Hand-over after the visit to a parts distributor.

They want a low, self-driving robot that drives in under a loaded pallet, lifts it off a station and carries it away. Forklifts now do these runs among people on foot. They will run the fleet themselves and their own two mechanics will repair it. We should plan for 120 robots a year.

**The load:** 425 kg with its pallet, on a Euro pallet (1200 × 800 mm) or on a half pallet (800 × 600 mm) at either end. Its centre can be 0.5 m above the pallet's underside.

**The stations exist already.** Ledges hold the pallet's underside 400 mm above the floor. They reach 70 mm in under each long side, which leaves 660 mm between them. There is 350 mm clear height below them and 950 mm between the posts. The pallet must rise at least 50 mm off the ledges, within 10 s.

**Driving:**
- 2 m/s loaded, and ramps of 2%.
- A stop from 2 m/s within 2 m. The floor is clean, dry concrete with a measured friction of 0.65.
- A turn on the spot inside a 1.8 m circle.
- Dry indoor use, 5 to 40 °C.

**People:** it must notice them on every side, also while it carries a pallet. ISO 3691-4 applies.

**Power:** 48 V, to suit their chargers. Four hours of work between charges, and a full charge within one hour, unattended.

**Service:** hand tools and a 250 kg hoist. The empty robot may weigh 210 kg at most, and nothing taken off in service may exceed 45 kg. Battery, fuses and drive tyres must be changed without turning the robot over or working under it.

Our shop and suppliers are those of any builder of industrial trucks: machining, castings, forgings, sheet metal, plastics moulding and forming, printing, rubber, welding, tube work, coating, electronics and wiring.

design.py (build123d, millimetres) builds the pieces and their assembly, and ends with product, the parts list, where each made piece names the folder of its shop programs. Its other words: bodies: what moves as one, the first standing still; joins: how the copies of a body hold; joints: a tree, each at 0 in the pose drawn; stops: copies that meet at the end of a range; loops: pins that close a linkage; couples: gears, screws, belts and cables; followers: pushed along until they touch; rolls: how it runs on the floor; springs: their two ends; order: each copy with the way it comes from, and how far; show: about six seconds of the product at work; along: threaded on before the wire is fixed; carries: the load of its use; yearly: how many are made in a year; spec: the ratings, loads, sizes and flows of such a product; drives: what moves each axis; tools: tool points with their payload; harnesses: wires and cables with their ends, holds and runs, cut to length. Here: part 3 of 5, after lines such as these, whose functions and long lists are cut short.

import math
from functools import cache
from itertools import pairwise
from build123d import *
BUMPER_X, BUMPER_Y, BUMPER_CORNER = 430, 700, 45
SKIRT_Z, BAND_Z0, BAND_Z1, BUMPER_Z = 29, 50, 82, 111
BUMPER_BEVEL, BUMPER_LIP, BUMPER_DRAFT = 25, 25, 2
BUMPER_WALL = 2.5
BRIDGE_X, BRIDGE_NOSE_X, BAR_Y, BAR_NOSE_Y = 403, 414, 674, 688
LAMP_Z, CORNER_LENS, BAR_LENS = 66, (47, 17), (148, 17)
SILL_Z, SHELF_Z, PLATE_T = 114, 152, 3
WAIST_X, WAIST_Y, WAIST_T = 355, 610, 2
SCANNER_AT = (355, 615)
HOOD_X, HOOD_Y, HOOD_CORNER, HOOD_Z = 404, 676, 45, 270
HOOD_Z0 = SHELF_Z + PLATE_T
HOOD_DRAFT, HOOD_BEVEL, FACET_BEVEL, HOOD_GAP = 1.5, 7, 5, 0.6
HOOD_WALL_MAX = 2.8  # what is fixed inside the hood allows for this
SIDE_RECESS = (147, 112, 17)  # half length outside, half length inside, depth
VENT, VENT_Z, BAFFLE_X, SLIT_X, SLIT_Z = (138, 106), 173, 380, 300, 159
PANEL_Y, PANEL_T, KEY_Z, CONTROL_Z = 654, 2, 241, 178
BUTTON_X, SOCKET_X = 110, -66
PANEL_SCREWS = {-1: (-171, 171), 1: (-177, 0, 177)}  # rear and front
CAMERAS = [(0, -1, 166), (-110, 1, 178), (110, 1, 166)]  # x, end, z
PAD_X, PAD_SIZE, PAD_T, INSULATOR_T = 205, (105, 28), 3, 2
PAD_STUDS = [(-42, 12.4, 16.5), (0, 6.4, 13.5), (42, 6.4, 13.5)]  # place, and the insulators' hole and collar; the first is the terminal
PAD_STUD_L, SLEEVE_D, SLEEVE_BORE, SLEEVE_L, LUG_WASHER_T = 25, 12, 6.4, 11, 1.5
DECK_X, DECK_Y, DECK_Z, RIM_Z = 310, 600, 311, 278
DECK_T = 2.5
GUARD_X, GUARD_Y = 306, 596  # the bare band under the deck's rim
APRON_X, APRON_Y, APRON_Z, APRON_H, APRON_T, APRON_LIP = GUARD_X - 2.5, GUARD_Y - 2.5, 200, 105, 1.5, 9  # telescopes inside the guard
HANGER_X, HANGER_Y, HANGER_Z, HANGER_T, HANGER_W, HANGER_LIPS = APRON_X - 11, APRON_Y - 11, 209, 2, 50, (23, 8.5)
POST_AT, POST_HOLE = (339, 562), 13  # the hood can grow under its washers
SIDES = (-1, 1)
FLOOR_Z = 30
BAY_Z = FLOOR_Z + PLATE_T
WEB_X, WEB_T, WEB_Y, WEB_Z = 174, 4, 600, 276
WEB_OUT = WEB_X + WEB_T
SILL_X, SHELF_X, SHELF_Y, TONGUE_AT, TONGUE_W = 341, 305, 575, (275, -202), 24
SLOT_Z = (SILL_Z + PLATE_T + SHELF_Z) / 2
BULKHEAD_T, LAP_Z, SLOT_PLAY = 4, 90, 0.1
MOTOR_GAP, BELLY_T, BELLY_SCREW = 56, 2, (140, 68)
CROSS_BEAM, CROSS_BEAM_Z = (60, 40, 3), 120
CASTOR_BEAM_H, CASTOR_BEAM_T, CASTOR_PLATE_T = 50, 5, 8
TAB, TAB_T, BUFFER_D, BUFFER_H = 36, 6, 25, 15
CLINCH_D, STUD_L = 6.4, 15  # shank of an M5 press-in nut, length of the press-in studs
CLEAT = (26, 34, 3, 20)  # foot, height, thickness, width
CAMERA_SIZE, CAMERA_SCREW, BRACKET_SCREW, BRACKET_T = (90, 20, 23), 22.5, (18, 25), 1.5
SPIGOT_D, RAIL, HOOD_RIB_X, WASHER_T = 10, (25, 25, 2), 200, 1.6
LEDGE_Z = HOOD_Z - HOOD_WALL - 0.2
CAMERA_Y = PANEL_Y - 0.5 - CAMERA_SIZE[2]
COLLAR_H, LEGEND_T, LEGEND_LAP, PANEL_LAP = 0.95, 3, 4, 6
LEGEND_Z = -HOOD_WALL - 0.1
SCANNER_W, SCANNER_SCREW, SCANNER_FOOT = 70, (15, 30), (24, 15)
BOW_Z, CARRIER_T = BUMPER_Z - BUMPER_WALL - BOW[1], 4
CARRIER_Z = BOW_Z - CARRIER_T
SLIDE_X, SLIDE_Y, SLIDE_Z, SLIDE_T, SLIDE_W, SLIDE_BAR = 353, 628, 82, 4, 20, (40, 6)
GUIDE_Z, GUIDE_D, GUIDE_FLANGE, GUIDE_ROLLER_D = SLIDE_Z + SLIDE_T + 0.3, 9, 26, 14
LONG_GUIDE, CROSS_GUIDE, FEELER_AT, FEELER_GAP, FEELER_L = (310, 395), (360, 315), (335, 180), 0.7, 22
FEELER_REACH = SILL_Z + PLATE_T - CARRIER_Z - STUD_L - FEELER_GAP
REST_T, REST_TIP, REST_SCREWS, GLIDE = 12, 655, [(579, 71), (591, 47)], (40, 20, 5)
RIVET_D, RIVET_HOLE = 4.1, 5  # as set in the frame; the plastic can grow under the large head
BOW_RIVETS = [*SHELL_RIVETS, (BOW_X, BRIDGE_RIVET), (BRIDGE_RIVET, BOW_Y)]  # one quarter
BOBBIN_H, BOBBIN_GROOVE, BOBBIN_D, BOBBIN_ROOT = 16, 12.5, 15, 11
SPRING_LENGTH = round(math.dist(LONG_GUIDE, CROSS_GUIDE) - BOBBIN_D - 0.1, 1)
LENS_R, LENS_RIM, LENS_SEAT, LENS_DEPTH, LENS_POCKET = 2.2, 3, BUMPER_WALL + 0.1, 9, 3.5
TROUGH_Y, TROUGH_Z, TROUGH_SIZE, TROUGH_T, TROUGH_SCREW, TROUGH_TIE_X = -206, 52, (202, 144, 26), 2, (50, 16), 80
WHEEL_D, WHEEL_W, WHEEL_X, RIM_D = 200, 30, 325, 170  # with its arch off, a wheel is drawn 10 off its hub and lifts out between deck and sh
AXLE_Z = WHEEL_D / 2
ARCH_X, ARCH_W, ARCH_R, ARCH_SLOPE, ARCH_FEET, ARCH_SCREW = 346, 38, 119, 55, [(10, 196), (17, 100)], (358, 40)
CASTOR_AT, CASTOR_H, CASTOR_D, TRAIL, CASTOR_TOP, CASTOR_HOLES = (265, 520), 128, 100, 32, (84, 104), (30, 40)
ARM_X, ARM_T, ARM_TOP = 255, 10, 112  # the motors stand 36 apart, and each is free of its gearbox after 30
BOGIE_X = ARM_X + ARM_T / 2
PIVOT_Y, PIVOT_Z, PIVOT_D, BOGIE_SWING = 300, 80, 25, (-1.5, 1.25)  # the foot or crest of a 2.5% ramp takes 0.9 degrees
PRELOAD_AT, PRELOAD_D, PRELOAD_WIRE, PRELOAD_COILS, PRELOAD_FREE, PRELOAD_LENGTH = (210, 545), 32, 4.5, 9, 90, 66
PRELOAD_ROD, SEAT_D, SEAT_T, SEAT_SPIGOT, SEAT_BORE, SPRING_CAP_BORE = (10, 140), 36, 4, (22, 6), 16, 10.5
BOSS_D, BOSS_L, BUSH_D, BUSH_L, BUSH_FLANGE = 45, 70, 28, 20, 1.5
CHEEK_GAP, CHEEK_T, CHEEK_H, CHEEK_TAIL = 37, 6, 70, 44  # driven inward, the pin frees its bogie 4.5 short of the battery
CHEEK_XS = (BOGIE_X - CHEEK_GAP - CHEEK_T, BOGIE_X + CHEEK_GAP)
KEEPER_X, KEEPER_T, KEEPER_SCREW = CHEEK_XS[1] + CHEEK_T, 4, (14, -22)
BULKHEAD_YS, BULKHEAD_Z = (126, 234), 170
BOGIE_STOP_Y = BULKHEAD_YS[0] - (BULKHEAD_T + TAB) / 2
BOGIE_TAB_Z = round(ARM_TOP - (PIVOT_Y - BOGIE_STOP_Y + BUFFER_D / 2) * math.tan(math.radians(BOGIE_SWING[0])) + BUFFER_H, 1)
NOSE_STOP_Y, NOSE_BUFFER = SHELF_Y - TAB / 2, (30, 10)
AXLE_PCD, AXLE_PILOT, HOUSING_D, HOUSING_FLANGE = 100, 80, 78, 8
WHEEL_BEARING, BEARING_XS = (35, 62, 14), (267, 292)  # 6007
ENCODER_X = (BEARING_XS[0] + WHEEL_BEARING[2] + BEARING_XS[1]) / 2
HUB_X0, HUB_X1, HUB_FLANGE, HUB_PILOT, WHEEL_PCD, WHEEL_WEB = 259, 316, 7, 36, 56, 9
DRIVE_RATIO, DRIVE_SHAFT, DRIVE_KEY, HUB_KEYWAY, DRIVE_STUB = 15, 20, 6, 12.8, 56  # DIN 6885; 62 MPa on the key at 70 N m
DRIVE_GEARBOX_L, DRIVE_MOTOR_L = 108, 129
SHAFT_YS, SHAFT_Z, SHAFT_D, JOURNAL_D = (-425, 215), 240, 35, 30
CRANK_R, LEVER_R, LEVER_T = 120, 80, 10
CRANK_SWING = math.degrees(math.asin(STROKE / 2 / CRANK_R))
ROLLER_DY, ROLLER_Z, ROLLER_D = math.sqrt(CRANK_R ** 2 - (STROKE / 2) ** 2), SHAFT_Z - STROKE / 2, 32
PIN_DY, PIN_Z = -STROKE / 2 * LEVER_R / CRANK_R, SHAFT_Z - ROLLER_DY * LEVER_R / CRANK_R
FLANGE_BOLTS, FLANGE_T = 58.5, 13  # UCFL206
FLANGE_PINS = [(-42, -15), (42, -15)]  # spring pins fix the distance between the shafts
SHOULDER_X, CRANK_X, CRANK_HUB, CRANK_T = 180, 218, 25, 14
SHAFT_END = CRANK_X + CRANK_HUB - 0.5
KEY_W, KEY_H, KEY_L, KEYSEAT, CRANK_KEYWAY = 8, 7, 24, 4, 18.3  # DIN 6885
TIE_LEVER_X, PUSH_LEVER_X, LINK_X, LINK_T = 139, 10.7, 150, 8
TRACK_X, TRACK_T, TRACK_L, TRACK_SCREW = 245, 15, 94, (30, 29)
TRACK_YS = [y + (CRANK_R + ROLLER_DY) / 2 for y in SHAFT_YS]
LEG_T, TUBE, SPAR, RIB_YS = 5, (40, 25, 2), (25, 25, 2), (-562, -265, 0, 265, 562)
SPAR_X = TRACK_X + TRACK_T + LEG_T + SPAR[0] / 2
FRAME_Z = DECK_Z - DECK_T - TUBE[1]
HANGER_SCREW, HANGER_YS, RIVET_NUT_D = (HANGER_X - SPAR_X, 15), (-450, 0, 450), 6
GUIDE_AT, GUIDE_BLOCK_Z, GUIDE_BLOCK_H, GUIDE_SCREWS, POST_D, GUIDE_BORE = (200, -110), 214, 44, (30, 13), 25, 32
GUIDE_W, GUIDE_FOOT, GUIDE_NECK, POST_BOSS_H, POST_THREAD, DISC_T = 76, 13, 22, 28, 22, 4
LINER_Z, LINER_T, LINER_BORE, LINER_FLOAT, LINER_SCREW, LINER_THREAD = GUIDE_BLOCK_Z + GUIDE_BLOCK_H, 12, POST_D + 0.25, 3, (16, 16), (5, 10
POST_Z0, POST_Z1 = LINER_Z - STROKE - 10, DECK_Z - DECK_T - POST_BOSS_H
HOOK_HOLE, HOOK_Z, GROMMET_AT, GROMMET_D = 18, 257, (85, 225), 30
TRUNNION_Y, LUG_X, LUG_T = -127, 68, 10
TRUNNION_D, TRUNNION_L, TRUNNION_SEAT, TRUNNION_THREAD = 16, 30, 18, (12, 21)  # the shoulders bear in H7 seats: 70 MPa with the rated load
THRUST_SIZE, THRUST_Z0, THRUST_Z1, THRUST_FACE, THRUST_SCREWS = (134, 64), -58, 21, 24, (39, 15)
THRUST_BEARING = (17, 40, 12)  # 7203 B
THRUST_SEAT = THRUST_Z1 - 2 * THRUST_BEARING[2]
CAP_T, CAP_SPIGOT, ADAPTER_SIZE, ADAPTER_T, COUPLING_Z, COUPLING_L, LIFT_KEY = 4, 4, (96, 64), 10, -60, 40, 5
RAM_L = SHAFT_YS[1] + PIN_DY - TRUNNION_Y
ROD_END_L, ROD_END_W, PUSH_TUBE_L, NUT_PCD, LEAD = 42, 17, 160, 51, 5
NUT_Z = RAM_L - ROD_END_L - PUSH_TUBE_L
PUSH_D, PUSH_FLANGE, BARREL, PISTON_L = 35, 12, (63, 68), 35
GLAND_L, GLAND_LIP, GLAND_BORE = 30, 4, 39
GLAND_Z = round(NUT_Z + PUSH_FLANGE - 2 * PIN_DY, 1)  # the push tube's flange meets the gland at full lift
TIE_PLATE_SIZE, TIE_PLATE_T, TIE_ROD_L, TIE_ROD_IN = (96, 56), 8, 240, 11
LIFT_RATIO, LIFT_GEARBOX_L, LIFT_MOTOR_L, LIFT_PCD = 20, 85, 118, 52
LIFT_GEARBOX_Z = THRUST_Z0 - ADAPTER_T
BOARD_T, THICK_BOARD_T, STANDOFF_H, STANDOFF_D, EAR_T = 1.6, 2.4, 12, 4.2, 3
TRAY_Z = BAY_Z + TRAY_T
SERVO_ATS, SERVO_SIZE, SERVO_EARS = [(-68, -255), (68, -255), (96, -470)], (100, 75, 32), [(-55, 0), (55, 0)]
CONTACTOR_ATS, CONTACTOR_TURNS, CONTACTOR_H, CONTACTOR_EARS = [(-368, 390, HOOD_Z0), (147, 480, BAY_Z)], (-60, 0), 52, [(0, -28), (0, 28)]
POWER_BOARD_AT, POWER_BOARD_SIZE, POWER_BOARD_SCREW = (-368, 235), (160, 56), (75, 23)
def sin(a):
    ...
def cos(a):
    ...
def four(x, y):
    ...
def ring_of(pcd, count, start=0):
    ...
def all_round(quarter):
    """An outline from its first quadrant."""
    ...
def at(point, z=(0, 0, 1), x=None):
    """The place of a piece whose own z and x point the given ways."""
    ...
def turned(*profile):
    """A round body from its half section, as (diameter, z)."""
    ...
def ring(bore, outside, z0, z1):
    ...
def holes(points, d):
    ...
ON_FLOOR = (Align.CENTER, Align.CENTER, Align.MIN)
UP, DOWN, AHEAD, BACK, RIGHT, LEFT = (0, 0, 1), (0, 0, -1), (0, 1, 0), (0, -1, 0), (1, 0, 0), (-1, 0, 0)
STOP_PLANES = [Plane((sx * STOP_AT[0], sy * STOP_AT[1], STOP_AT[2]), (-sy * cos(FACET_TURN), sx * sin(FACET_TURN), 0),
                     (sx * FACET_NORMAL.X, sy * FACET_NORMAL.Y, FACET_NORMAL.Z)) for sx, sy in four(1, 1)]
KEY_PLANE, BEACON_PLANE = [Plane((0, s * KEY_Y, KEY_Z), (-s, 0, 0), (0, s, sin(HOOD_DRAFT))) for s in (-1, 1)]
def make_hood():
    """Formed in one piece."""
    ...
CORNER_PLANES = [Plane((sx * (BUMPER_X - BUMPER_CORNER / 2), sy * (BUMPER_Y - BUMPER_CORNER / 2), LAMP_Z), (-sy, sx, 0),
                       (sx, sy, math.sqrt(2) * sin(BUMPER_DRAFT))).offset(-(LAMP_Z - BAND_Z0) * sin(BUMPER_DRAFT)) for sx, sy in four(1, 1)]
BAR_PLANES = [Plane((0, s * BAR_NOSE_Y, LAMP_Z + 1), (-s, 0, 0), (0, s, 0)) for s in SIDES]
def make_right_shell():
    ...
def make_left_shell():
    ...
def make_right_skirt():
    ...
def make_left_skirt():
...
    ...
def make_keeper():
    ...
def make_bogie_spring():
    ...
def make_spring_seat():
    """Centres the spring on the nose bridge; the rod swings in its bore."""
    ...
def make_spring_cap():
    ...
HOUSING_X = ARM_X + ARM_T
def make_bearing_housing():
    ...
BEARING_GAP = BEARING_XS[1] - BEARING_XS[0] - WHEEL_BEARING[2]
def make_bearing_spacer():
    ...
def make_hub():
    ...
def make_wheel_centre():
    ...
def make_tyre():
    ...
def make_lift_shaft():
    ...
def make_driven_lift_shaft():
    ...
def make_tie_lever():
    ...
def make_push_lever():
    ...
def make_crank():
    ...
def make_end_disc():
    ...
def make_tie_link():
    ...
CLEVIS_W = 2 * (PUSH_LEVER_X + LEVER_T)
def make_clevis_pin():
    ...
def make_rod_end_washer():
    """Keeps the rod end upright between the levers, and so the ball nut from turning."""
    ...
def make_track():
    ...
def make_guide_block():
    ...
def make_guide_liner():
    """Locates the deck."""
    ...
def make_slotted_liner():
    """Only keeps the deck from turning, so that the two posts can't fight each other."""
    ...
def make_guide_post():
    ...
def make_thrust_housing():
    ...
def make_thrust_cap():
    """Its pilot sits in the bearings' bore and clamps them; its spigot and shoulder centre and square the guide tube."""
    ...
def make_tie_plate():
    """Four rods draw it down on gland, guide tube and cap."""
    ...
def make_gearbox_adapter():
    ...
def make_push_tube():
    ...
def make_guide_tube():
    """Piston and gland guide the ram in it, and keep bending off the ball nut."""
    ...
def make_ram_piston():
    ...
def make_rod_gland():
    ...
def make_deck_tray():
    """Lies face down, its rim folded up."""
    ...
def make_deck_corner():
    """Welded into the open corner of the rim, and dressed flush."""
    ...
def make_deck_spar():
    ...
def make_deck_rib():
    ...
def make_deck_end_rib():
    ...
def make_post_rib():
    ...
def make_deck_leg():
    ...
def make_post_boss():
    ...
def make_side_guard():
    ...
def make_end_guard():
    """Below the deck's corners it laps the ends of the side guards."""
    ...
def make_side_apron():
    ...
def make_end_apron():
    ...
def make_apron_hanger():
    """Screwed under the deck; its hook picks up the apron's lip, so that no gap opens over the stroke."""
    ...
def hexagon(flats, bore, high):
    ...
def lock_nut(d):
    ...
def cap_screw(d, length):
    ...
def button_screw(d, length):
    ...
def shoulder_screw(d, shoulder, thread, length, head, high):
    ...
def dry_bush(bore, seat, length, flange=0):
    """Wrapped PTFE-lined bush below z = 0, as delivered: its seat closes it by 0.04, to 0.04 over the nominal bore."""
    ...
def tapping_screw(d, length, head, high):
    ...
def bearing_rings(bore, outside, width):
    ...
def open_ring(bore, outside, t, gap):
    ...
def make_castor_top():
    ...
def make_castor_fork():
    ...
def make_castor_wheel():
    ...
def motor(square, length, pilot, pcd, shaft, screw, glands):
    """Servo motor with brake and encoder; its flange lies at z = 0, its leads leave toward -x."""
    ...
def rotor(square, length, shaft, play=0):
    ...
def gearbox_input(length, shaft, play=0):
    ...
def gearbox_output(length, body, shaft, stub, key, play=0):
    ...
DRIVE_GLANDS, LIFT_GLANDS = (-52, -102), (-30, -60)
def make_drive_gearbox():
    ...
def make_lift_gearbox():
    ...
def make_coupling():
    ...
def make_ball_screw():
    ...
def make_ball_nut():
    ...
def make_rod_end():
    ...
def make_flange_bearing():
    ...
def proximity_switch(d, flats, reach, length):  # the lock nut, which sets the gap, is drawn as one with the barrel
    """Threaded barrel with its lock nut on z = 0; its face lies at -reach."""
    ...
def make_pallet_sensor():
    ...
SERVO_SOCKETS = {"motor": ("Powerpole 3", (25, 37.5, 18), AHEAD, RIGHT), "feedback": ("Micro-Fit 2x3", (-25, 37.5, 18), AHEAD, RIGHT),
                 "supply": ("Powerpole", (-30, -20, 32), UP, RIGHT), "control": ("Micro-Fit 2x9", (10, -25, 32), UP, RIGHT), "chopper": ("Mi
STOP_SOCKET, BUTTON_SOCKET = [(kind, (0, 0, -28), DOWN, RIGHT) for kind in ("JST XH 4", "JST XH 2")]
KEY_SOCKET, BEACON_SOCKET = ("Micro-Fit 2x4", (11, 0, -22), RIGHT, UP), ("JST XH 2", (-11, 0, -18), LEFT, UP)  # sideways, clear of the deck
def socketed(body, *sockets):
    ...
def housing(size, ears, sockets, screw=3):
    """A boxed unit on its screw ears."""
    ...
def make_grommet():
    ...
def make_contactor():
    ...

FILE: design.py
def make_scanner():
    """Hangs head down; its back faces -x."""
    low = SILL_Z + PLATE_T + 1 - HOOD_Z0
    with BuildPart() as scanner:
        with BuildSketch(Plane.XY.offset(2)) as plan:
            Rectangle(SCANNER_W, SCANNER_W)
            fillet(plan.vertices().sort_by_distance((SCANNER_W, SCANNER_W, 0))[0], 34)
        extrude(amount=45)
        add(turned((0, low), (58, low), (62, low + 2), (62, low + 5), (50, low + 7), (58, -8), (62, -6), (62, 2), (0, 2)))
        with Locations([at((-SCANNER_W / 2, s * SCANNER_SCREW[0], SCANNER_SCREW[1]), RIGHT) for s in SIDES]):
            Cylinder(2.5, 18, mode=Mode.SUBTRACT)
    return scanner.part


def make_camera():
    with BuildPart() as camera:
        with BuildSketch():
            RectangleRounded(*CAMERA_SIZE[:2], 8)
        extrude(amount=CAMERA_SIZE[2])
        with Locations([(x, -1, CAMERA_SIZE[2]) for x in (-30, -12, 8, 28)]):
            Cylinder(3.5, 2, mode=Mode.SUBTRACT)
        with Locations([(s * CAMERA_SCREW, 0) for s in SIDES]):
            Cylinder(1.5, 12, mode=Mode.SUBTRACT)
        Box(12.4, 6.9, 13, mode=Mode.SUBTRACT)
    return camera.part


def make_stop_knob():
    with BuildPart() as knob:
        add(turned((0, 9), (26, 9), (29, 13), (28, 28), (24, 31), (0, 32)))
        with Locations((0, 0, 14)), PolarLocations(15.5, 12):
            Cylinder(2, 20, align=ON_FLOOR, mode=Mode.SUBTRACT)
    return knob.part


def make_key():
    """The hole in its bow lies at the origin, its blade along -y."""
    with BuildPart() as key:
        with BuildSketch():
            with Locations((0, -6)):
                Circle(11.5)
            Polygon((-5, -14), (-5, -23), (-3.5, -23), (-3.5, -39), (0, -42), (3.5, -38), (2, -35), (3.5, -32), (2, -29), (3.5, -26), (3.5, -23), (5, -23), (5, -14), align=None)
            holes([(0, 0)], 5)
        extrude(amount=1, both=True)
    return key.part


KEY_OUT, KEY_RING_R, KEY_SWING = 26, 7, -45
KEY_RING = KEY_PLANE.location * Location((0, 0, KEY_OUT), (0, KEY_SWING, 0)) * Location((0, -KEY_RING_R * sin(30), KEY_RING_R * cos(30)))


def make_key_switch():
    with BuildPart() as switch:
        add(turned((0, -30), (22, -30), (22, 0), (39, 0), (39, 1.5), (23, 1.5), (21, 5), (15, 5), (14, 8), (0, 8)))
        Box(10.2, 2.1, 34, mode=Mode.SUBTRACT)
    return socketed(switch.part, KEY_SOCKET)


def make_key_ring():
    with BuildPart() as loop:
        Torus(KEY_RING_R, 0.6, rotation=(0, 90, 0))
    return loop.part


def make_charge_socket():
    """With its ribbed screw cap on a tether."""
    with BuildPart() as socket:
        add(turned((0, -20), (22, -20), (22, 0), (28, 0), (28, 4), (21, 4), (21, 10), (25, 10), (25, 25), (22, 27), (8, 27), (8, 30), (0, 30)))
        with Locations((0, 0, 12)), PolarLocations(13, 10):
            Cylinder(1.6, 16, align=ON_FLOOR, mode=Mode.SUBTRACT)
        with BuildSketch(Plane.YZ), Locations((-11, 15.5)):
            Circle(14)
            Circle(12.8, mode=Mode.SUBTRACT)
        extrude(amount=1, both=True)
    return socket.part


def make_edge_trim():
    """Keeps the charge socket's wires off the castor beam's edge."""
    with BuildPart() as trim:
        with BuildSketch(Plane.YZ):
            with Locations((0, -3)):
                RectangleRounded(CASTOR_BEAM_T + 4, 10, 1.5)
            Rectangle(CASTOR_BEAM_T - 0.4, 10, align=(Align.CENTER, Align.MAX), mode=Mode.SUBTRACT)
        extrude(amount=25, both=True)
    return trim.part


def make_tie_mount():
    with BuildPart() as mount:
        Box(19, 19, 1.5, align=ON_FLOOR)
        Box(10, 6, 5, align=ON_FLOOR)
        with Locations((0, 0, 1.5)):
            Box(5.5, 6, 2, align=ON_FLOOR, mode=Mode.SUBTRACT)
    return mount.part


# ---- Places

def out(s, x, y=0, z=AXLE_Z, toward=None):
    """On side s, with the piece's z pointing outward."""
    return at((s * x, y, z), (s, 0, 0), toward)


def inward(s, x, y, z):
    return at((s * x, y, z), (-s, 0, 0))


def upright(s, x, t, y=0, z=0, toward=AHEAD):
    """A plate of thickness t that stands lengthwise on side s, from x outward."""
    return at((x if s > 0 else -x - t, y, z), RIGHT, toward)

def level(s, x, y, z, t):
    """A plate of thickness t that lies on side s; on the left it is turned over."""
    return at((s * x, y, z + (1 - s) * t / 2), (0, 0, s), (s, 0, 0))


def actuator(z, x=0, y=0, way=UP):
    return at((0, TRUNNION_Y, PIN_Z), AHEAD) * at((x, y, z), way)


def castor(k):
    return at((*CASTORS[k], CASTOR_H))


CRANK_WAY, LEVER_WAY = (0, cos(CRANK_SWING), -sin(CRANK_SWING)), (0, -sin(CRANK_SWING), -cos(CRANK_SWING))
ENCODER_WAY = (0, cos(45), sin(45))
CASTORS = [(s * CASTOR_AT[0], t * CASTOR_AT[1]) for t in (1, -1) for s in SIDES]  # front left, front right, rear left, rear right
SHAFT_ENDS = [(s, y) for y in SHAFT_YS for s in SIDES]
TRACKS = [(s, y) for y in TRACK_YS for s in SIDES]
DECK_BUFFERS = four(WEB_X - TAB / 2, RIB_YS[3])
BOGIE_BUFFERS = [(s * BOGIE_X, BOGIE_STOP_Y) for s in SIDES]
TIE_TABS = [(-250, BULKHEAD_YS[0] + (BULKHEAD_T + TAB) / 2, BULKHEAD_Z), (-105, TRUNNION_Y - CROSS_BEAM[0] / 2 - 4, CROSS_BEAM_Z + CROSS_BEAM[1] / 2 + PLATE_T)]  # they carry the 48 V feeds
REST_BOLTS = [(s, t * y, z) for s in SIDES for t in SIDES for y, z in REST_SCREWS]
CONTACTORS = [Location(p, turn) for p, turn in zip(CONTACTOR_ATS, CONTACTOR_TURNS)]
POWER_BOARD = Location((*POWER_BOARD_AT, SHELF_Z + STANDOFF_H), 90)
GUIDES = [*four(*LONG_GUIDE), *four(*CROSS_GUIDE)]
BOBBIN_Z = GUIDE_Z - SLIDE_T - 0.3
SPRINGS = [at(((a[0] + b[0]) / 2, (a[1] + b[1]) / 2, BOBBIN_Z - BOBBIN_GROOVE), (b[0] - a[0], b[1] - a[1], 0), UP) * Pos(0, 0, -SPRING_LENGTH / 2) for a, b in zip(GUIDES, GUIDES[4:])]
CLEATS = [(x, end) for end in SIDES for x in PANEL_SCREWS[end]]
HANGERS = [*[at((s * HANGER_X, y, FRAME_Z), (-s, 0, 0), DOWN) for s in SIDES for y in HANGER_YS], *[at((0, s * HANGER_Y, FRAME_Z), (0, -s, 0), DOWN) for s in SIDES]]
HANGER_SCREWS = [(place * Pos(0, s * HANGER_SCREW[1], HANGER_SCREW[0])).position for place in HANGERS for s in SIDES]
PRELOADS, PRELOAD_Z = [(s * PRELOAD_AT[0], PRELOAD_AT[1]) for s in SIDES], SHELF_Z + CASTOR_PLATE_T + SEAT_T
GUIDE_BOLTS = [(s, *p) for s in SIDES for p in around((GUIDE_AT[1], GUIDE_BLOCK_Z + GUIDE_BLOCK_H / 2), four(*GUIDE_SCREWS))]
LAMPS = [*[(p, CORNER_LENS) for p in CORNER_PLANES], *[(p, BAR_LENS) for p in BAR_PLANES]]
BUTTON_PLANES = [Plane((s * BUTTON_X, -PANEL_Y - PANEL_T, CONTROL_Z), RIGHT, BACK) for s in SIDES]
CABLE_LUG_Y, CABLE_LUG_T = WAIST_Y + INSULATOR_T - SLEEVE_L, 1.6  # a docking pad's cable lug lies between its sleeve and its washer
STUD_XS = [s * (PAD_X + x) for s in SIDES for x, *_ in PAD_STUDS]
TERMINAL_XS = STUD_XS[::len(PAD_STUDS)]
MOTOR_X, LIFT_MOTOR_Z = ARM_X - DRIVE_GEARBOX_L, LIFT_GEARBOX_Z - LIFT_GEARBOX_L
LIFT_MOTOR = actuator(LIFT_MOTOR_Z) * Rot(0, 0, 180)
ENCODER_HEADS = [at((s * ENCODER_X, HOUSING_D / 2 * cos(45), AXLE_Z + HOUSING_D / 2 * sin(45)), ENCODER_WAY) for s in SIDES]
HALF_TURNS = [Rot(0, 0, 0), Rot(0, 0, 180)]


def ties(name, host, normal, along, *places):
    """Cable ties in a row, each as a point on its host and the size of its bundle."""
    return {f"{name}{k}": (host, at(point, normal, along), bundle) for k, (*point, bundle) in enumerate(places, 1)}


# Cable ties (R, L, F, S, E: on the shelf; B, Q: on the castor beam; P: on the power tray; K, M, N: 48 V feeds; D: beside contactor 2; H: under the hood)
TRUNK_X, TRUNK_Y, WHEEL_TRUNK_X, RISER_Z, LAMP_TIE_Z = 323, 585, 366, 220, 69
TIES = {
    **ties("R", "Shelf-1", UP, AHEAD, *[(WHEEL_TRUNK_X if abs(y) < 100 else TRUNK_X, y, HOOD_Z0, d)
                                       for y, d in ((-495, 15), (-372, 17), (-268, 17), (-165, 15), (-80, 15), (70, 15), (190, 15), (335, 13), (480, 9))]),
    **ties("L", "Shelf-1", UP, AHEAD, *[(-WHEEL_TRUNK_X if abs(y) < 100 else -TRUNK_X, y, HOOD_Z0, d)
                                       for y, d in ((-470, 18), (-372, 17), (-280, 15), (-165, 11), (-80, 11), (65, 11), (190, 11), (335, 10), (480, 9))]),
    **ties("F", "Shelf-1", UP, RIGHT, *[(x, TRUNK_Y, HOOD_Z0, d) for x, d in ((-255, 9), (-165, 9), (-45, 5), (55, 5))]),
    **ties("S", "Shelf-1", UP, RIGHT, (320, -548, HOOD_Z0, 14)),
    **ties("E", "Shelf-1", UP, (cos(80), sin(80), 0), (-341, 358, HOOD_Z0, 9)),
    **ties("B", "Castor beam-1", BACK, RIGHT, *[(x, -CASTOR_AT[1] - CASTOR_BEAM_T / 2, 172, d) for x, d in ((-164, 18), (-50, 18), (60, 19), (164, 19))]),
    **ties("P", "Heat plate-1", UP, AHEAD, (10, -465, TRAY_Z, 11), (28, -370, TRAY_Z, 10)),
    **ties("K", "Tie tab-1", UP, RIGHT, (*TIE_TABS[0], 16)),
    **ties("M", "Tie tab-2", UP, AHEAD, (*TIE_TABS[1], 16)),
    **ties("N", "Web-1", RIGHT, AHEAD, (-WEB_X, -300, 105, 11), (-WEB_X, -410, 105, 11)),
    **ties("Q", "Castor beam-1", AHEAD, UP, (-105, CASTOR_BEAM_T / 2 - CASTOR_AT[1], 160, 9)),
    **ties("left web ", "Web-1", LEFT, AHEAD, (-WEB_OUT, -260, 152, 4), (-WEB_OUT, 350, 157, 4)),
    **ties("right web ", "Web-2", RIGHT, AHEAD, (WEB_OUT, -260, 152, 4), (WEB_OUT, 350, 157, 4)),
    **ties("D", "Web-2", LEFT, AHEAD, (WEB_X, 505, 132, 4)),
    **ties("tongue", "Shelf-1", UP, RIGHT, (*TONGUE_AT, HOOD_Z0, 11)),
    **ties("drop", "Web-2", RIGHT, UP, (WEB_OUT, -200, 125, 11)),
    **ties("bridge", "Side bridge-2", LEFT, AHEAD, *[(BRIDGE_NOSE_X - BUMPER_WALL, 30 * s, LAMP_Z, 7) for s in SIDES]),
}
for s, end, shell, far_shell, ys in ((-1, "rear", "Left shell-2", "Right shell-2", (154, 310)), (1, "front", "Right shell-1", "Left shell-1", (170, 310))):
    TIES |= ties(f"{end} side ", shell, (-1, 0, -sin(BUMPER_DRAFT)), AHEAD, *[(BUMPER_X - BUMPER_WALL - (LAMP_TIE_Z - BAND_Z0) * sin(BUMPER_DRAFT), s * y, LAMP_TIE_Z, 7) for y in (*ys, 450, 590)])
    for row, host, xs in (("near", shell, (300, 150)), ("far", far_shell, (-150, -300))):
        TIES |= ties(f"{end} {row} ", host, (0, -s, -sin(BUMPER_DRAFT)), RIGHT, *[(x, s * (BUMPER_Y - BUMPER_WALL - (LAMP_TIE_Z - BAND_Z0) * sin(BUMPER_DRAFT)), LAMP_TIE_Z, 6) for x in xs])
HOOD_TIES = [(-175, -648), (175, -648), *[(363, y) for y in (-480, -300, -128, 240, 480)], (175, 648), (-175, 648), (0, -620), (0, 620)]
TIES |= {f"H{k}": ("Hood-1", at((x, y, HOOD_Z - HOOD_WALL_MAX), DOWN, AHEAD if x > DECK_X else RIGHT), 8) for k, (x, y) in enumerate(HOOD_TIES, 1)}
TIES |= ties("riser", "Hood-1", (-1, 0, -sin(HOOD_DRAFT)), (-sin(HOOD_DRAFT), 0, 1), (HOOD_X - SIDE_RECESS[2] - HOOD_WALL_MAX - (RISER_Z - HOOD_Z0) * sin(HOOD_DRAFT), 60, RISER_Z, 9))

MOUNTS = {tie: TIES[tie] for tie in TIES if any(word in TIES[tie][0] for word in ("Hood", "shell", "bridge"))}  # on plastic a tie takes a bonded mount, on metal two slots

if __name__ == "__main__":
    web, bulkhead, cheek, tab, lug, sill, cleat = make_web(), make_bulkhead(), make_cheek(), make_buffer_tab(), make_trunnion_lug(), make_sill(), make_panel_cleat()
    castor_top, castor_fork, castor_wheel = make_castor_top(), make_castor_fork(), make_castor_wheel()
    arm, boss, bush, pin, keeper = make_bogie_arm(), make_pivot_boss(), dry_bush(PIVOT_D, BUSH_D, BUSH_L, 35), make_pivot_pin(), make_keeper()
    bearing_housing, hub, wheel, tyre = make_bearing_housing(), make_hub(), make_wheel_centre(), make_tyre()
    wheel_inner, wheel_outer = bearing_rings(*WHEEL_BEARING)
    thrust_inner, thrust_outer = bearing_rings(*THRUST_BEARING)
    drive_gearbox, drive_motor = make_drive_gearbox(), motor(80, DRIVE_MOTOR_L, 70, 90, 19, 6, DRIVE_GLANDS)
    tie_lever, push_lever, crank, disc, link, track = make_tie_lever(), make_push_lever(), make_crank(), make_end_disc(), make_tie_link(), make_track()
    flange_bearing, guide_block, post, leg = make_flange_bearing(), make_guide_block(), make_guide_post(), make_deck_leg()
    insert = turned((JOURNAL_D, 2), (44.5, 2), (44.5, 9), (50, 9), (50, 27), (44.5, 27), (44.5, 40), (JOURNAL_D, 40))
    follower_stud = turned((0, -25), (11.98, -25), (11.98, 0), (21, 0), (21, 0.6), (16, 0.6), (16, 14.6), (21, 14.6), (21, 15.2), (0, 15.2))
    buffer = turned((0, -TAB_T), (6, -TAB_T), (6, 0), (BUFFER_D, 0), (BUFFER_D, BUFFER_H), (0, BUFFER_H))
    nose_buffer = turned((0, -CASTOR_PLATE_T), (8, -CASTOR_PLATE_T), (8, 0), (NOSE_BUFFER[0], 0), NOSE_BUFFER, (0, NOSE_BUFFER[1]))
    spar, rib, end_rib, side_guard, end_guard = make_deck_spar(), make_deck_rib(), make_deck_end_rib(), make_side_guard(), make_end_guard()
    outer_mat, side_pad, left_pad, stop_plate, knob = make_outer_mat(), make_side_pad(), make_left_corner_pad(), make_stop_plate(), make_stop_knob()
    left_shell, left_skirt, bow, side_bridge, bar_housing = make_left_shell(), make_left_skirt(), make_bumper_bow(), make_side_bridge(), make_light_bar_housing()
    corner_lens, bar_lens, corner_board, bar_board = make_corner_lens(), make_bar_lens(), make_corner_lamp_board(), make_light_bar_board()
    rivet, lamp_screw = turned((2.2, -10), (RIVET_D, -10), (RIVET_D, 0), (12, 0), (12, 0.5), (6, 1.4), (2.2, 1.4)), tapping_screw(2.2, 6.5, 4.2, 1.8)
    clinch_nut = turned((5, -0.9), (CLINCH_D, -0.9), (CLINCH_D, 0), (8.7, 0), (8.7, 2), (5, 2))
    bobbin, hood_post, hood_rib, key, mount = make_spring_bobbin(), make_hood_post(), make_hood_rib(), make_key(), make_tie_mount()
    pad, insulator, scanner, scanner_bracket = make_docking_pad(), make_pad_insulator(), make_scanner(), make_scanner_bracket()
    camera, camera_bracket, eye, contactor = make_camera(), make_camera_bracket(), make_pallet_sensor(), make_contactor()
    arch, hanger = make_wheel_arch(), make_apron_hanger()
    servo, bumper_lug, slide_rail = housing(SERVO_SIZE, SERVO_EARS, SERVO_SOCKETS), make_bumper_lug(), make_slide_rail()
    stop_body = turned((0, -15), (16, -15), (16, LEGEND_Z), (25, LEGEND_Z), (25, 6), (22, 9), (0, 9))
    stop_block = socketed(turned((0, -28), (24, -28), (24, LEGEND_Z - LEGEND_T), (16, LEGEND_Z - LEGEND_T), (16, -17), (0, -17)), STOP_SOCKET)
    push_button = socketed(turned((0, -28), (19, -28), (19, 0), (22, 0), (20, 2), (15, 2), (15, 1), (14, 1), (14, 2.2), (0, 2.2)), BUTTON_SOCKET)
    beacon = socketed(turned((0, -24), (22, -24), (22, 0), (44, 0), (44, 4), (38, 9), (26, 13), (12, 15), (0, 15)), BEACON_SOCKET)

    assembly = Compound(children=[
        Pos(0, 0, FLOOR_Z) * make_front_floor(),  # Front floor-1
        Pos(0, 0, FLOOR_Z) * make_rear_floor(),  # Rear floor-1
        *[upright(s, WEB_X, WEB_T) * web for s in SIDES],  # Web
        *[at((0, y + BULKHEAD_T / 2, 0), BACK) * bulkhead for y in BULKHEAD_YS],  # Bulkhead
        *[upright(s, x, CHEEK_T, PIVOT_Y, PIVOT_Z) * cheek for s in SIDES for x in CHEEK_XS],  # Cheek
        at((0, CASTOR_BEAM_T / 2 - CASTOR_AT[1], CASTOR_H + CASTOR_PLATE_T), BACK) * make_castor_beam(),  # Castor beam-1
        *[level(s, *CASTOR_AT, CASTOR_H, CASTOR_PLATE_T) * make_front_castor_plate() for s in SIDES],  # Front castor plate
        *[castor(k) * turn * make_rear_castor_plate() for k, turn in enumerate(HALF_TURNS[::-1], 2)],  # Rear castor plate
        *[level(s, 0, NOSE_STOP_Y, SHELF_Z, CASTOR_PLATE_T) * make_nose_bridge() for s in SIDES],  # Nose bridge
        *[at((s * CASTOR_AT[0], NOSE_STOP_Y, SHELF_Z), DOWN) * nose_buffer for s in SIDES],  # Nose buffer
        out(-1, WEB_X, *GROMMET_AT) * make_grommet(),  # Grommet-1
        Pos(0, TRUNNION_Y, CROSS_BEAM_Z) * make_trunnion_beam(),  # Trunnion beam-1
        *[upright(s, LUG_X, LUG_T, TRUNNION_Y, PIN_Z) * lug for s in SIDES],  # Trunnion lug
        *[out(s, LUG_X + LUG_T, TRUNNION_Y, PIN_Z) * dry_bush(16, 18, LUG_T) for s in SIDES],  # Trunnion bush
        *[Pos(x, y, FRAME_Z - BUFFER_H - TAB_T) * tab for x, y in DECK_BUFFERS],  # Buffer tab
        *[Pos(x, y, BOGIE_TAB_Z) * tab for x, y in BOGIE_BUFFERS],  # Buffer tab
        *[Location((x, y, z - PLATE_T), 90 * k) * make_tie_tab() for k, (x, y, z) in enumerate(TIE_TABS)],  # Tie tab
        *[Pos(x, y, FRAME_Z - BUFFER_H) * buffer for x, y in DECK_BUFFERS],  # Buffer
        *[at((x, y, BOGIE_TAB_Z), DOWN) * buffer for x, y in BOGIE_BUFFERS],  # Buffer
        *[turn * Pos(0, 0, SILL_Z) * sill for turn in HALF_TURNS],  # Sill
        at((WAIST_X, -WAIST_Y, SLOT_Z), LEFT) * make_rear_waist(),  # Rear waist-1
        at((-WAIST_X, WAIST_Y, SLOT_Z), RIGHT, BACK) * make_front_waist(),  # Front waist-1
        Pos(0, 0, SHELF_Z) * make_shelf(),  # Shelf-1
        *[upright(s, BAFFLE_X - WAIST_T, WAIST_T, 0, HOOD_Z0) * make_vent_baffle() for s in SIDES],  # Vent baffle
        *[at((x, end * PANEL_Y, HOOD_Z0), UP, (0, -end, 0)) * cleat for x, end in CLEATS],  # Panel cleat
        *[at((x - math.copysign(PLATE_T / 2, end), 0, 0), (end, 0, 0), (0, end, 0)) * hood_rib for x, end in four(HOOD_RIB_X, 1)],  # Hood rib
        *[Pos(x, y, BAY_Z) * clinch_nut for x, y in four(*BELLY_SCREW)],  # Clinch nut
        *[at((x, end * (PANEL_Y - CLEAT[2]), CONTROL_Z), (0, -end, 0)) * clinch_nut for x, end in CLEATS],  # Clinch nut
        Pos(0, 0, FLOOR_Z - BELLY_T) * make_belly_plate(),  # Belly plate-1
        *[at((x, y, FLOOR_Z - BELLY_T), DOWN) * button_screw(5, 8) for x, y in four(*BELLY_SCREW)],  # Belly screw
        *[at((s * ARCH_X, 0, HOOD_Z0), (-s, 0, 0), (0, -s, 0)) * arch for s in SIDES],  # Wheel arch
        *[Pos(x, y, HOOD_Z0 + BRACKET_T) * button_screw(3, 5) for x, y in four(*ARCH_SCREW)],  # Arch screw
        Pos(WEB_OUT, TROUGH_Y, TROUGH_Z) * make_cable_trough(),  # Cable trough-1
        *[out(1, WEB_OUT + TROUGH_T, y, z) * button_screw(5, 16) for y, z in TROUGH_BOLTS],  # Trough screw
        *[inward(1, WEB_X, y, z) * lock_nut(5) for y, z in TROUGH_BOLTS],  # Trough nut

        *[castor(k) * castor_top for k in range(4)],  # Castor top
        *[castor(k) * castor_fork for k in range(4)],  # Castor fork
        *[at((x, y - TRAIL, CASTOR_D / 2), RIGHT) * castor_wheel for x, y in CASTORS],  # Castor wheel
        *[castor(k) * at((x, y, -4), DOWN) * button_screw(8, 12) for k in range(4) for x, y in four(*CASTOR_HOLES)],  # Castor screw
        *[upright(s, ARM_X, ARM_T) * arm for s in SIDES],  # Bogie arm
        *[out(s, BOGIE_X - BOSS_L / 2, PIVOT_Y, PIVOT_Z) * boss for s in SIDES],  # Pivot boss
        *[at((s * BOGIE_X + t * BOSS_L / 2, PIVOT_Y, PIVOT_Z), (t, 0, 0)) * bush for s in SIDES for t in SIDES],  # Pivot bush
        *[out(s, KEEPER_X, PIVOT_Y, PIVOT_Z) * pin for s in SIDES],  # Pivot pin
        *[upright(s, KEEPER_X, KEEPER_T, PIVOT_Y, PIVOT_Z) * keeper for s in SIDES],  # Keeper
        *[out(s, KEEPER_X + KEEPER_T, PIVOT_Y + y, PIVOT_Z + z) * cap_screw(6, 10) for s in SIDES for y, z in KEEPER_HOLES],  # Keeper screw
        *[Pos(x, y, CASTOR_H + PRELOAD_ROD[1]) * ring(0, PRELOAD_ROD[0], -PRELOAD_ROD[1], 0) for x, y in PRELOADS],  # Preload rod
        *[Pos(x, y, CASTOR_H + CASTOR_PLATE_T) * hexagon(16, 10, 5) for x, y in PRELOADS],  # Preload jam nut
        *[Pos(x, y, PRELOAD_Z - SEAT_T / 2) * make_spring_seat() for x, y in PRELOADS],  # Spring seat
        *[Pos(x, y, PRELOAD_Z) * make_bogie_spring() for x, y in PRELOADS],  # Bogie spring
        *[at((x, y, PRELOAD_Z + PRELOAD_LENGTH), DOWN) * make_spring_cap() for x, y in PRELOADS],  # Spring cap
        *[Pos(x, y, PRELOAD_Z + PRELOAD_LENGTH + SEAT_T) * lock_nut(10) for x, y in PRELOADS],  # Preload nut
        *[out(s, HOUSING_X, toward=ENCODER_WAY) * bearing_housing for s in SIDES],  # Bearing housing
        *[out(s, HOUSING_X + HOUSING_FLANGE, y, AXLE_Z + z) * cap_screw(8, 20) for s in SIDES for y, z in ring_of(AXLE_PCD, 4)],  # Housing screw
        *[out(s, x) * wheel_inner for s in SIDES for x in BEARING_XS],  # Wheel bearing inner
        *[out(s, x) * wheel_outer for s in SIDES for x in BEARING_XS],  # Wheel bearing outer
        *[out(s, BEARING_XS[0] - 2.05) * open_ring(54, 64.9, 2, 18) for s in SIDES],  # Circlip
        *[out(s, BEARING_XS[0] + WHEEL_BEARING[2], toward=ENCODER_WAY) * make_bearing_spacer() for s in SIDES],  # Bearing spacer
        *[out(s, BEARING_XS[0] + WHEEL_BEARING[2]) * ring(35.1, 43, 0, BEARING_GAP) for s in SIDES],  # Encoder ring
        *[place * proximity_switch(8, 11, 16.5, 28.5) for place in ENCODER_HEADS],  # Encoder head
        *[out(s, HUB_X1) * hub for s in SIDES],  # Hub
        *[out(s, BEARING_XS[0]) * turned((35, -8), (52, -8), (52, -2), (43, 0), (35, 0)) for s in SIDES],  # Hub nut
        *[out(s, HUB_X1) * wheel for s in SIDES],  # Wheel centre
        *[out(s, WHEEL_X) * tyre for s in SIDES],  # Tyre
        *[out(s, HUB_X1 + WHEEL_WEB, y, AXLE_Z + z) * button_screw(8, 16) for s in SIDES for y, z in ring_of(WHEEL_PCD, 6)],  # Wheel screw
        *[out(s, ARM_X, toward=DOWN) * drive_gearbox for s in SIDES],  # Drive gearbox
        *[out(s, ARM_X) * gearbox_input(DRIVE_GEARBOX_L, 19) for s in SIDES],  # Drive sun shaft
        *[out(s, ARM_X) * gearbox_output(DRIVE_GEARBOX_L, 80, DRIVE_SHAFT - 0.02, DRIVE_STUB, DRIVE_KEY) for s in SIDES],  # Drive output shaft
        *[out(s, HOUSING_X + HOUSING_FLANGE, y, AXLE_Z + z) * cap_screw(6, 30) for s in SIDES for y, z in ring_of(AXLE_PCD, 4, 45)],  # Gearbox screw
        *[out(s, MOTOR_X) * drive_motor for s in SIDES],  # Drive motor
        *[out(s, MOTOR_X) * rotor(80, DRIVE_MOTOR_L, 19) for s in SIDES],  # Drive rotor
        *[inward(s, MOTOR_X - 8, y, AXLE_Z + z) * cap_screw(6, 20) for s in SIDES for y, z in ring_of(90, 4, 45)],  # Motor screw

        out(1, 0, SHAFT_YS[0], SHAFT_Z, CRANK_WAY) * make_lift_shaft(),  # Lift shaft-1
        out(1, 0, SHAFT_YS[1], SHAFT_Z, CRANK_WAY) * make_driven_lift_shaft(),  # Driven lift shaft-1
        *[upright(s, TIE_LEVER_X, LEVER_T, y, SHAFT_Z, LEVER_WAY) * tie_lever for s, y in SHAFT_ENDS],  # Tie lever
        *[upright(s, PUSH_LEVER_X, LEVER_T, SHAFT_YS[1], SHAFT_Z, LEVER_WAY) * push_lever for s in SIDES],  # Push lever
        *[out(s, WEB_OUT, y, SHAFT_Z) * flange_bearing for s, y in SHAFT_ENDS],  # Flange bearing
        *[out(s, WEB_OUT, y, SHAFT_Z) * insert for s, y in SHAFT_ENDS],  # Flange bearing inner
        *[out(s, WEB_OUT + FLANGE_T, y + t * FLANGE_BOLTS, SHAFT_Z) * cap_screw(14, 35) for s, y in SHAFT_ENDS for t in SIDES],  # Bearing bolt
        *[inward(s, WEB_X, y + t * FLANGE_BOLTS, SHAFT_Z) * lock_nut(14) for s, y in SHAFT_ENDS for t in SIDES],  # Bearing nut
        *[out(s, WEB_X, y + a, SHAFT_Z + b) * ring(3, 5, 0, 16) for s, y in SHAFT_ENDS for a, b in FLANGE_PINS],  # Bearing pin
        *[out(s, SHAFT_END - KEY_L / 2, y, SHAFT_Z, CRANK_WAY) * Pos(JOURNAL_D / 2 - KEYSEAT + KEY_H / 2, 0) * Box(KEY_H, KEY_W, KEY_L) for s, y in SHAFT_ENDS],  # Crank key
        *[out(s, CRANK_X + CRANK_HUB, y, SHAFT_Z, CRANK_WAY) * crank for s, y in SHAFT_ENDS],  # Crank
        *[out(s, CRANK_X + CRANK_HUB, y, SHAFT_Z) * disc for s, y in SHAFT_ENDS],  # End disc
        *[out(s, CRANK_X + CRANK_HUB + DISC_T, y, SHAFT_Z) * button_screw(10, 20) for s, y in SHAFT_ENDS],  # End screw
        *[out(s, CRANK_X + CRANK_HUB, y + ROLLER_DY, ROLLER_Z) * follower_stud for s, y in SHAFT_ENDS],  # Roller stud
        *[out(s, CRANK_X + CRANK_HUB, y + ROLLER_DY, ROLLER_Z) * ring(16.06, ROLLER_D, 0.65, 14.55) for s, y in SHAFT_ENDS],  # Roller
        *[inward(s, CRANK_X + CRANK_HUB - CRANK_T, y + ROLLER_DY, ROLLER_Z) * hexagon(18, 12, 6) for s, y in SHAFT_ENDS],  # Roller nut
        *[upright(s, LINK_X, LINK_T, SHAFT_YS[0] + PIN_DY, PIN_Z) * link for s in SIDES],  # Tie link
        *[out(s, LINK_X + LINK_T, y + PIN_DY, PIN_Z) * dry_bush(12, 14, LINK_T) for s, y in SHAFT_ENDS],  # Link bush

        *[out(s, TIE_LEVER_X + LEVER_T, y + PIN_DY, PIN_Z) * shoulder_screw(12, 10, 10, 16, 18, 9) for s, y in SHAFT_ENDS],  # Link pin
        *[inward(s, TIE_LEVER_X, y + PIN_DY, PIN_Z) * hexagon(16, 10, 5) for s, y in SHAFT_ENDS],  # Link nut
        out(1, CLEVIS_W / 2, SHAFT_YS[1] + PIN_DY, PIN_Z) * make_clevis_pin(),  # Clevis pin-1
        out(-1, CLEVIS_W / 2 + 0.22, SHAFT_YS[1] + PIN_DY, PIN_Z) * open_ring(12, 23, 1.3, 10.5),  # Clevis clip-1
        *[at((s * GUIDE_AT[0], GUIDE_AT[1], GUIDE_BLOCK_Z + GUIDE_BLOCK_H / 2), UP, (s, 0, 0)) * guide_block for s in SIDES],  # Guide block
        Pos(-GUIDE_AT[0], GUIDE_AT[1], LINER_Z) * make_slotted_liner(),  # Slotted liner-1
        Pos(*GUIDE_AT, LINER_Z) * make_guide_liner(),  # Guide liner-1
        *[Pos(s * GUIDE_AT[0] + x, GUIDE_AT[1] + y, LINER_Z + LINER_T) * button_screw(5, 20) for s in SIDES for x, y in four(*LINER_SCREW)],  # Liner screw
        *[out(s, WEB_OUT + GUIDE_FOOT, y, z) * cap_screw(6, 25) for s, y, z in GUIDE_BOLTS],  # Guide screw
        *[inward(s, WEB_X, y, z) * lock_nut(6) for s, y, z in GUIDE_BOLTS],  # Guide nut

        actuator(0) * make_thrust_housing(),  # Thrust housing-1
        *[out(s, THRUST_SIZE[0] / 2 - TRUNNION_SEAT, TRUNNION_Y, PIN_Z) * shoulder_screw(TRUNNION_D, TRUNNION_L, 12, 18, 24, 11) for s in SIDES],  # Trunnion pin
        actuator(THRUST_FACE) * make_thrust_cap(),  # Thrust cap-1
        actuator(LIFT_GEARBOX_Z) * make_gearbox_adapter(),  # Gearbox adapter-1
        *[actuator(LIFT_GEARBOX_Z, x, y, DOWN) * cap_screw(6, 20) for x, y in four(*THRUST_SCREWS)],  # Adapter screw
        *[actuator(THRUST_SEAT + k * THRUST_BEARING[2]) * thrust_inner for k in range(2)],  # Thrust bearing inner
        *[actuator(THRUST_SEAT + k * THRUST_BEARING[2]) * thrust_outer for k in range(2)],  # Thrust bearing outer
        actuator(THRUST_SEAT) * turned((17, -5), (28, -5), (28, -1.5), (24, 0), (17, 0)),  # Thrust nut-1
        actuator(0) * make_ball_screw(),  # Ball screw-1
        actuator(NUT_Z) * make_ball_nut(),  # Ball nut-1
        actuator(NUT_Z - 10 - PISTON_L) * make_ram_piston(),  # Ram piston-1
        *[actuator(NUT_Z - 10 - PISTON_L, x, y, DOWN) * cap_screw(6, 55) for x, y in ring_of(NUT_PCD, 4, 45)],  # Ball nut screw
        actuator(THRUST_FACE + CAP_T) * make_guide_tube(),  # Guide tube-1
        actuator(GLAND_Z) * make_rod_gland(),  # Rod gland-1
        actuator(GLAND_Z + GLAND_L - 20, way=DOWN) * dry_bush(PUSH_D, GLAND_BORE, 20),  # Rod bush-1
        actuator(GLAND_Z + GLAND_L) * make_tie_plate(),  # Tie plate-1
        *[actuator(THRUST_FACE - TIE_ROD_IN + TIE_ROD_L, x, y) * ring(0, 6, -TIE_ROD_L, 0) for x, y in four(*THRUST_SCREWS)],  # Tie rod
        *[actuator(GLAND_Z + GLAND_L + TIE_PLATE_T, x, y) * lock_nut(6) for x, y in four(*THRUST_SCREWS)],  # Tie rod nut
        actuator(NUT_Z) * make_push_tube(),  # Push tube-1
        actuator(RAM_L) * make_rod_end(),  # Rod end-1
        *[out(s, ROD_END_W / 2 + 0.05, SHAFT_YS[1] + PIN_DY, PIN_Z) * make_rod_end_washer() for s in SIDES],  # Rod end washer
        actuator(RAM_L - ROD_END_L) * hexagon(24, 16, 8),  # Rod end nut-1
        actuator(COUPLING_Z) * make_coupling(),  # Coupling-1
        actuator(LIFT_GEARBOX_Z) * make_lift_gearbox(),  # Lift gearbox-1
        actuator(LIFT_GEARBOX_Z) * gearbox_input(LIFT_GEARBOX_L, 14),  # Lift sun shaft-1
        actuator(LIFT_GEARBOX_Z) * gearbox_output(LIFT_GEARBOX_L, 61, 14, 30, LIFT_KEY),  # Lift output shaft-1
        *[actuator(THRUST_Z0 - 5.5, x, y) * cap_screw(5, 12) for x, y in ring_of(LIFT_PCD, 4, 45)],  # Lift gearbox screw
        LIFT_MOTOR * motor(60, LIFT_MOTOR_L, 50, 70, 14, 5, LIFT_GLANDS),  # Lift motor-1
        LIFT_MOTOR * rotor(60, LIFT_MOTOR_L, 14),  # Lift rotor-1
        *[actuator(LIFT_MOTOR_Z - 8, x, y, DOWN) * cap_screw(5, 20) for x, y in ring_of(70, 4, 45)],  # Lift motor screw

        at((0, 0, DECK_Z), DOWN) * make_deck_tray(),  # Deck tray-1
        *[Location((x, y, RIM_Z), 90 * k) * make_deck_corner() for k, (x, y) in enumerate(four(DECK_X - DECK_T, DECK_Y - DECK_T))],  # Deck corner
        *[at((s * SPAR_X, 0, FRAME_Z + TUBE[1] / 2), UP, (0, -s, 0)) * spar for s in SIDES],  # Deck spar
        *[Pos(0, y, FRAME_Z + TUBE[1] / 2) * rib for y in RIB_YS[1:-1]],  # Deck rib
        *[at((0, s * RIB_YS[-1], FRAME_Z + TUBE[1] / 2), UP, (s, 0, 0)) * end_rib for s in SIDES],  # Deck end rib
        Pos(0, GUIDE_AT[1], FRAME_Z + TUBE[1] / 2) * make_post_rib(),  # Post rib-1
        *[upright(s, TRACK_X + TRACK_T, LEG_T, y, ROLLER_Z) * leg for s, y in TRACKS],  # Deck leg
        *[upright(s, TRACK_X, TRACK_T, y, ROLLER_Z) * track for s, y in TRACKS],  # Track
        *[out(s, TRACK_X + TRACK_T + LEG_T, y + t * TRACK_SCREW[0], ROLLER_Z + TRACK_SCREW[1]) * cap_screw(8, 16) for s, y in TRACKS for t in SIDES],  # Track screw
        *[Pos(s * GUIDE_AT[0], GUIDE_AT[1], POST_Z1) * make_post_boss() for s in SIDES],  # Post boss
        *[Pos(s * GUIDE_AT[0], GUIDE_AT[1], POST_Z1) * post for s in SIDES],  # Guide post
        *[at((s * GUARD_X, 0, DECK_Z - DECK_T), (-s, 0, 0), DOWN) * side_guard for s in SIDES],  # Side guard
        *[at((0, s * GUARD_Y, DECK_Z - DECK_T), (0, -s, 0), DOWN) * end_guard for s in SIDES],  # End guard
        *[place * hanger for place in HANGERS],  # Apron hanger
        *[Pos(p) * ring(4, RIVET_NUT_D, 0, 10.5) for p in HANGER_SCREWS],  # Rivet nut
        *[at(p - (0, 0, HANGER_T), DOWN) * button_screw(4, 12) for p in HANGER_SCREWS],  # Hanger screw
        *[at((s * APRON_X, 0, APRON_Z + APRON_H), (-s, 0, 0), DOWN) * make_side_apron() for s in SIDES],  # Side apron
        *[at((0, s * APRON_Y, APRON_Z + APRON_H), (0, -s, 0), DOWN) * make_end_apron() for s in SIDES],  # End apron
        Pos(0, 0, DECK_Z) * make_middle_mat(),  # Middle mat-1
        *[at((0, 0, DECK_Z), UP, (0, -s, 0)) * outer_mat for s in SIDES],  # Outer mat

        *[turn * bow for turn in HALF_TURNS],  # Bumper bow
        *[turn * level(-s, 0, 0, CARRIER_Z, CARRIER_T) * bumper_lug for turn in HALF_TURNS for s in SIDES],  # Bumper lug
        *[turn * Pos(0, 0, SLIDE_Z) * slide_rail for turn in HALF_TURNS],  # Slide rail
        *[turn * Pos(0, SLIDE_Y + SLIDE_BAR[0] / 2, SLIDE_Z + SLIDE_BAR[1] / 2) * make_slide_bar() for turn in HALF_TURNS],  # Slide bar
        *[Pos(x, y, GUIDE_Z) * make_long_guide() for x, y in GUIDES[:4]],  # Long guide
        *[Pos(x, y, GUIDE_Z) * make_short_guide() for x, y in GUIDES[4:]],  # Short guide
        *[at((x, y, BOBBIN_Z), DOWN) * bobbin for x, y in GUIDES],  # Spring bobbin
        *[Pos(x, y, BOBBIN_Z) * make_guide_roller() for x, y in GUIDES],  # Guide roller
        *[at((s * (WEB_OUT + REST_T / 2) - t * REST_T / 2, 0, 0), (t, 0, 0), (0, t, 0)) * make_bumper_rest() for s in SIDES for t in SIDES],  # Bumper rest
        *[inward(s, WEB_X, y, z) * cap_screw(6, 25) for s, y, z in REST_BOLTS],  # Rest screw
        *[out(s, WEB_OUT + REST_T, y, z) * lock_nut(6) for s, y, z in REST_BOLTS],  # Rest nut
        *[Pos(x, y, SLIDE_Z + SLIDE_BAR[1]) * Box(*GLIDE, align=ON_FLOOR) for x, y in four(WEB_OUT + REST_T / 2, SLIDE_Y + SLIDE_BAR[0] - GLIDE[1] / 2 - 1)],  # Glide pad
        *[Pos(x, y, CARRIER_Z) * ring(0, 6, 0, STUD_L) for x, y in four(*FEELER_AT)],  # Target stud
        *[at((x, y, BOBBIN_Z - BOBBIN_H), DOWN) * cap_screw(6, 60) for x, y in GUIDES[:4]],  # Long guide screw
        *[at((x, y, BOBBIN_Z - BOBBIN_H), DOWN) * cap_screw(6, 40) for x, y in GUIDES[4:]],  # Short guide screw
        *[Pos(x, y, z) * lock_nut(6) for guide, z in ((LONG_GUIDE, SILL_Z + PLATE_T), (CROSS_GUIDE, BOW_Z)) for x, y in four(*guide)],  # Bumper nut
        *[place * make_bumper_spring() for place in SPRINGS],  # Bumper spring
        *[Pos(x, y, SILL_Z + PLATE_T) * proximity_switch(8, 13, FEELER_REACH, FEELER_L) for x, y in four(*FEELER_AT)],  # Bumper switch
        *[turn * make_right_shell() for turn in HALF_TURNS],  # Right shell
        *[turn * left_shell for turn in HALF_TURNS],  # Left shell
        *[turn * make_right_skirt() for turn in HALF_TURNS],  # Right skirt
        *[turn * left_skirt for turn in HALF_TURNS],  # Left skirt
        *[Rot(0, 0, -90 * s) * side_bridge for s in SIDES],  # Side bridge
        *[turn * bar_housing for turn in HALF_TURNS[::-1]],  # Light bar housing
        *[Pos(x, y, BUMPER_Z) * rivet for x, y in all_round(BOW_RIVETS)],  # Shell rivet
        *[p.location * corner_lens for p in CORNER_PLANES],  # Corner lens
        *[p.offset(-LENS_DEPTH - BOARD_T).location * corner_board for p in CORNER_PLANES],  # Corner lamp board
        *[p.location * bar_lens for p in BAR_PLANES],  # Bar lens
        *[p.offset(-LENS_DEPTH - BOARD_T).location * bar_board for p in BAR_PLANES],  # Light bar board
        *[p.location * at((x, y, -LENS_DEPTH - BOARD_T), DOWN) * lamp_screw for p, size in LAMPS for x, y in lens_screws(size)],  # Lens screw

        Location() * make_hood(),  # Hood-1
        *[Pos(x, y, HOOD_Z0) * hood_post for x, y in four(*POST_AT)],  # Hood post
        *[Pos(x, y, SHELF_Z) * ring(0, 6, 0, STUD_L) for x, y in four(*POST_AT)],  # Post stud
        *[at((s * POST_AT[0], 0, LEDGE_Z - RAIL[1] / 2), UP, AHEAD) * make_hood_rail() for s in SIDES],  # Hood rail
        *[Pos(x, y, HOOD_Z) * ring(6.4, 18, 0, WASHER_T) for x, y in four(*POST_AT)],  # Hood washer
        *[Pos(x, y, HOOD_Z + WASHER_T) * button_screw(6, 12) for x, y in four(*POST_AT)],  # Hood screw
        *[turn * Pos(0, 0, HOOD_Z) * make_right_corner_pad() for turn in HALF_TURNS],  # Right corner pad
        *[turn * Pos(0, 0, HOOD_Z) * left_pad for turn in HALF_TURNS],  # Left corner pad
        *[at((0, 0, HOOD_Z), UP, (0, -s, 0)) * side_pad for s in SIDES],  # Side pad
        *[p.offset(LEGEND_Z - LEGEND_T).location * stop_plate for p in STOP_PLANES],  # Stop plate
        *[p.location * stop_body for p in STOP_PLANES],  # Stop button
        *[p.location * knob for p in STOP_PLANES],  # Stop knob
        *[p.location * stop_block for p in STOP_PLANES],  # Stop contact block
        KEY_PLANE.location * make_key_switch(),  # Key switch-1
        KEY_PLANE.location * Location((0, 0, KEY_OUT), (90, 0, 0)) * key,  # Key-1
        KEY_RING * Pos(0, -KEY_RING_R - 1.75) * key,  # Key-2
        KEY_RING * make_key_ring(),  # Key ring-1
        BEACON_PLANE.location * beacon,  # Front lamp-1
        *[p.offset(-HOOD_WALL_MAX - 4).location * hexagon(26, 22, 4) for p in (KEY_PLANE, BEACON_PLANE)],  # Panel nut
        at((SOCKET_X, -PANEL_Y, CONTROL_Z), AHEAD) * hexagon(26, 22, 4),  # Panel nut-3
        at((0, -PANEL_Y, 0), BACK) * make_rear_panel(),  # Rear panel-1
        at((0, PANEL_Y + PANEL_T, 0), BACK) * make_front_panel(),  # Front panel-1
        *[at((x, end * (PANEL_Y + PANEL_T), CONTROL_Z), (0, end, 0)) * button_screw(5, 8) for x, end in CLEATS],  # Panel screw
        *[p.location * push_button for p in BUTTON_PLANES],  # Push button
        *[at((s * BUTTON_X, -PANEL_Y, CONTROL_Z), AHEAD) * hexagon(22, 19, 3) for s in SIDES],  # Button nut
        at((SOCKET_X, -PANEL_Y - PANEL_T, CONTROL_Z), BACK) * make_charge_socket(),  # Charge socket-1

        *[at((x, end * CAMERA_Y, z), (0, end, 0), (-end, 0, 0)) * camera for x, end, z in CAMERAS],  # Camera
        *[at((x, end * CAMERA_Y, HOOD_Z0), UP, (0, -end, 0)) * camera_bracket for x, end, z in CAMERAS],  # Camera bracket
        *[at((x + s * CAMERA_SCREW, end * (CAMERA_Y - BRACKET_T), z), (0, -end, 0)) * button_screw(3, 6) for x, end, z in CAMERAS for s in SIDES],  # Camera screw
        *[Pos(x, y, HOOD_Z0 + BRACKET_T) * button_screw(3, 5) for x, y in CAMERA_FEET],  # Camera foot screw
        *[turn * Pos(*SCANNER_AT, HOOD_Z0) * scanner for turn in HALF_TURNS[::-1]],  # Scanner
        *[at((s * SCANNER_BACK, s * SCANNER_AT[1], HOOD_Z0), UP, (-s, 0, 0)) * scanner_bracket for s in SIDES],  # Scanner bracket
        *[inward(s, SCANNER_BACK - PLATE_T, s * SCANNER_AT[1] + t * SCANNER_SCREW[0], HOOD_Z0 + SCANNER_SCREW[1]) * button_screw(5, 10) for s in SIDES for t in SIDES],  # Scanner screw
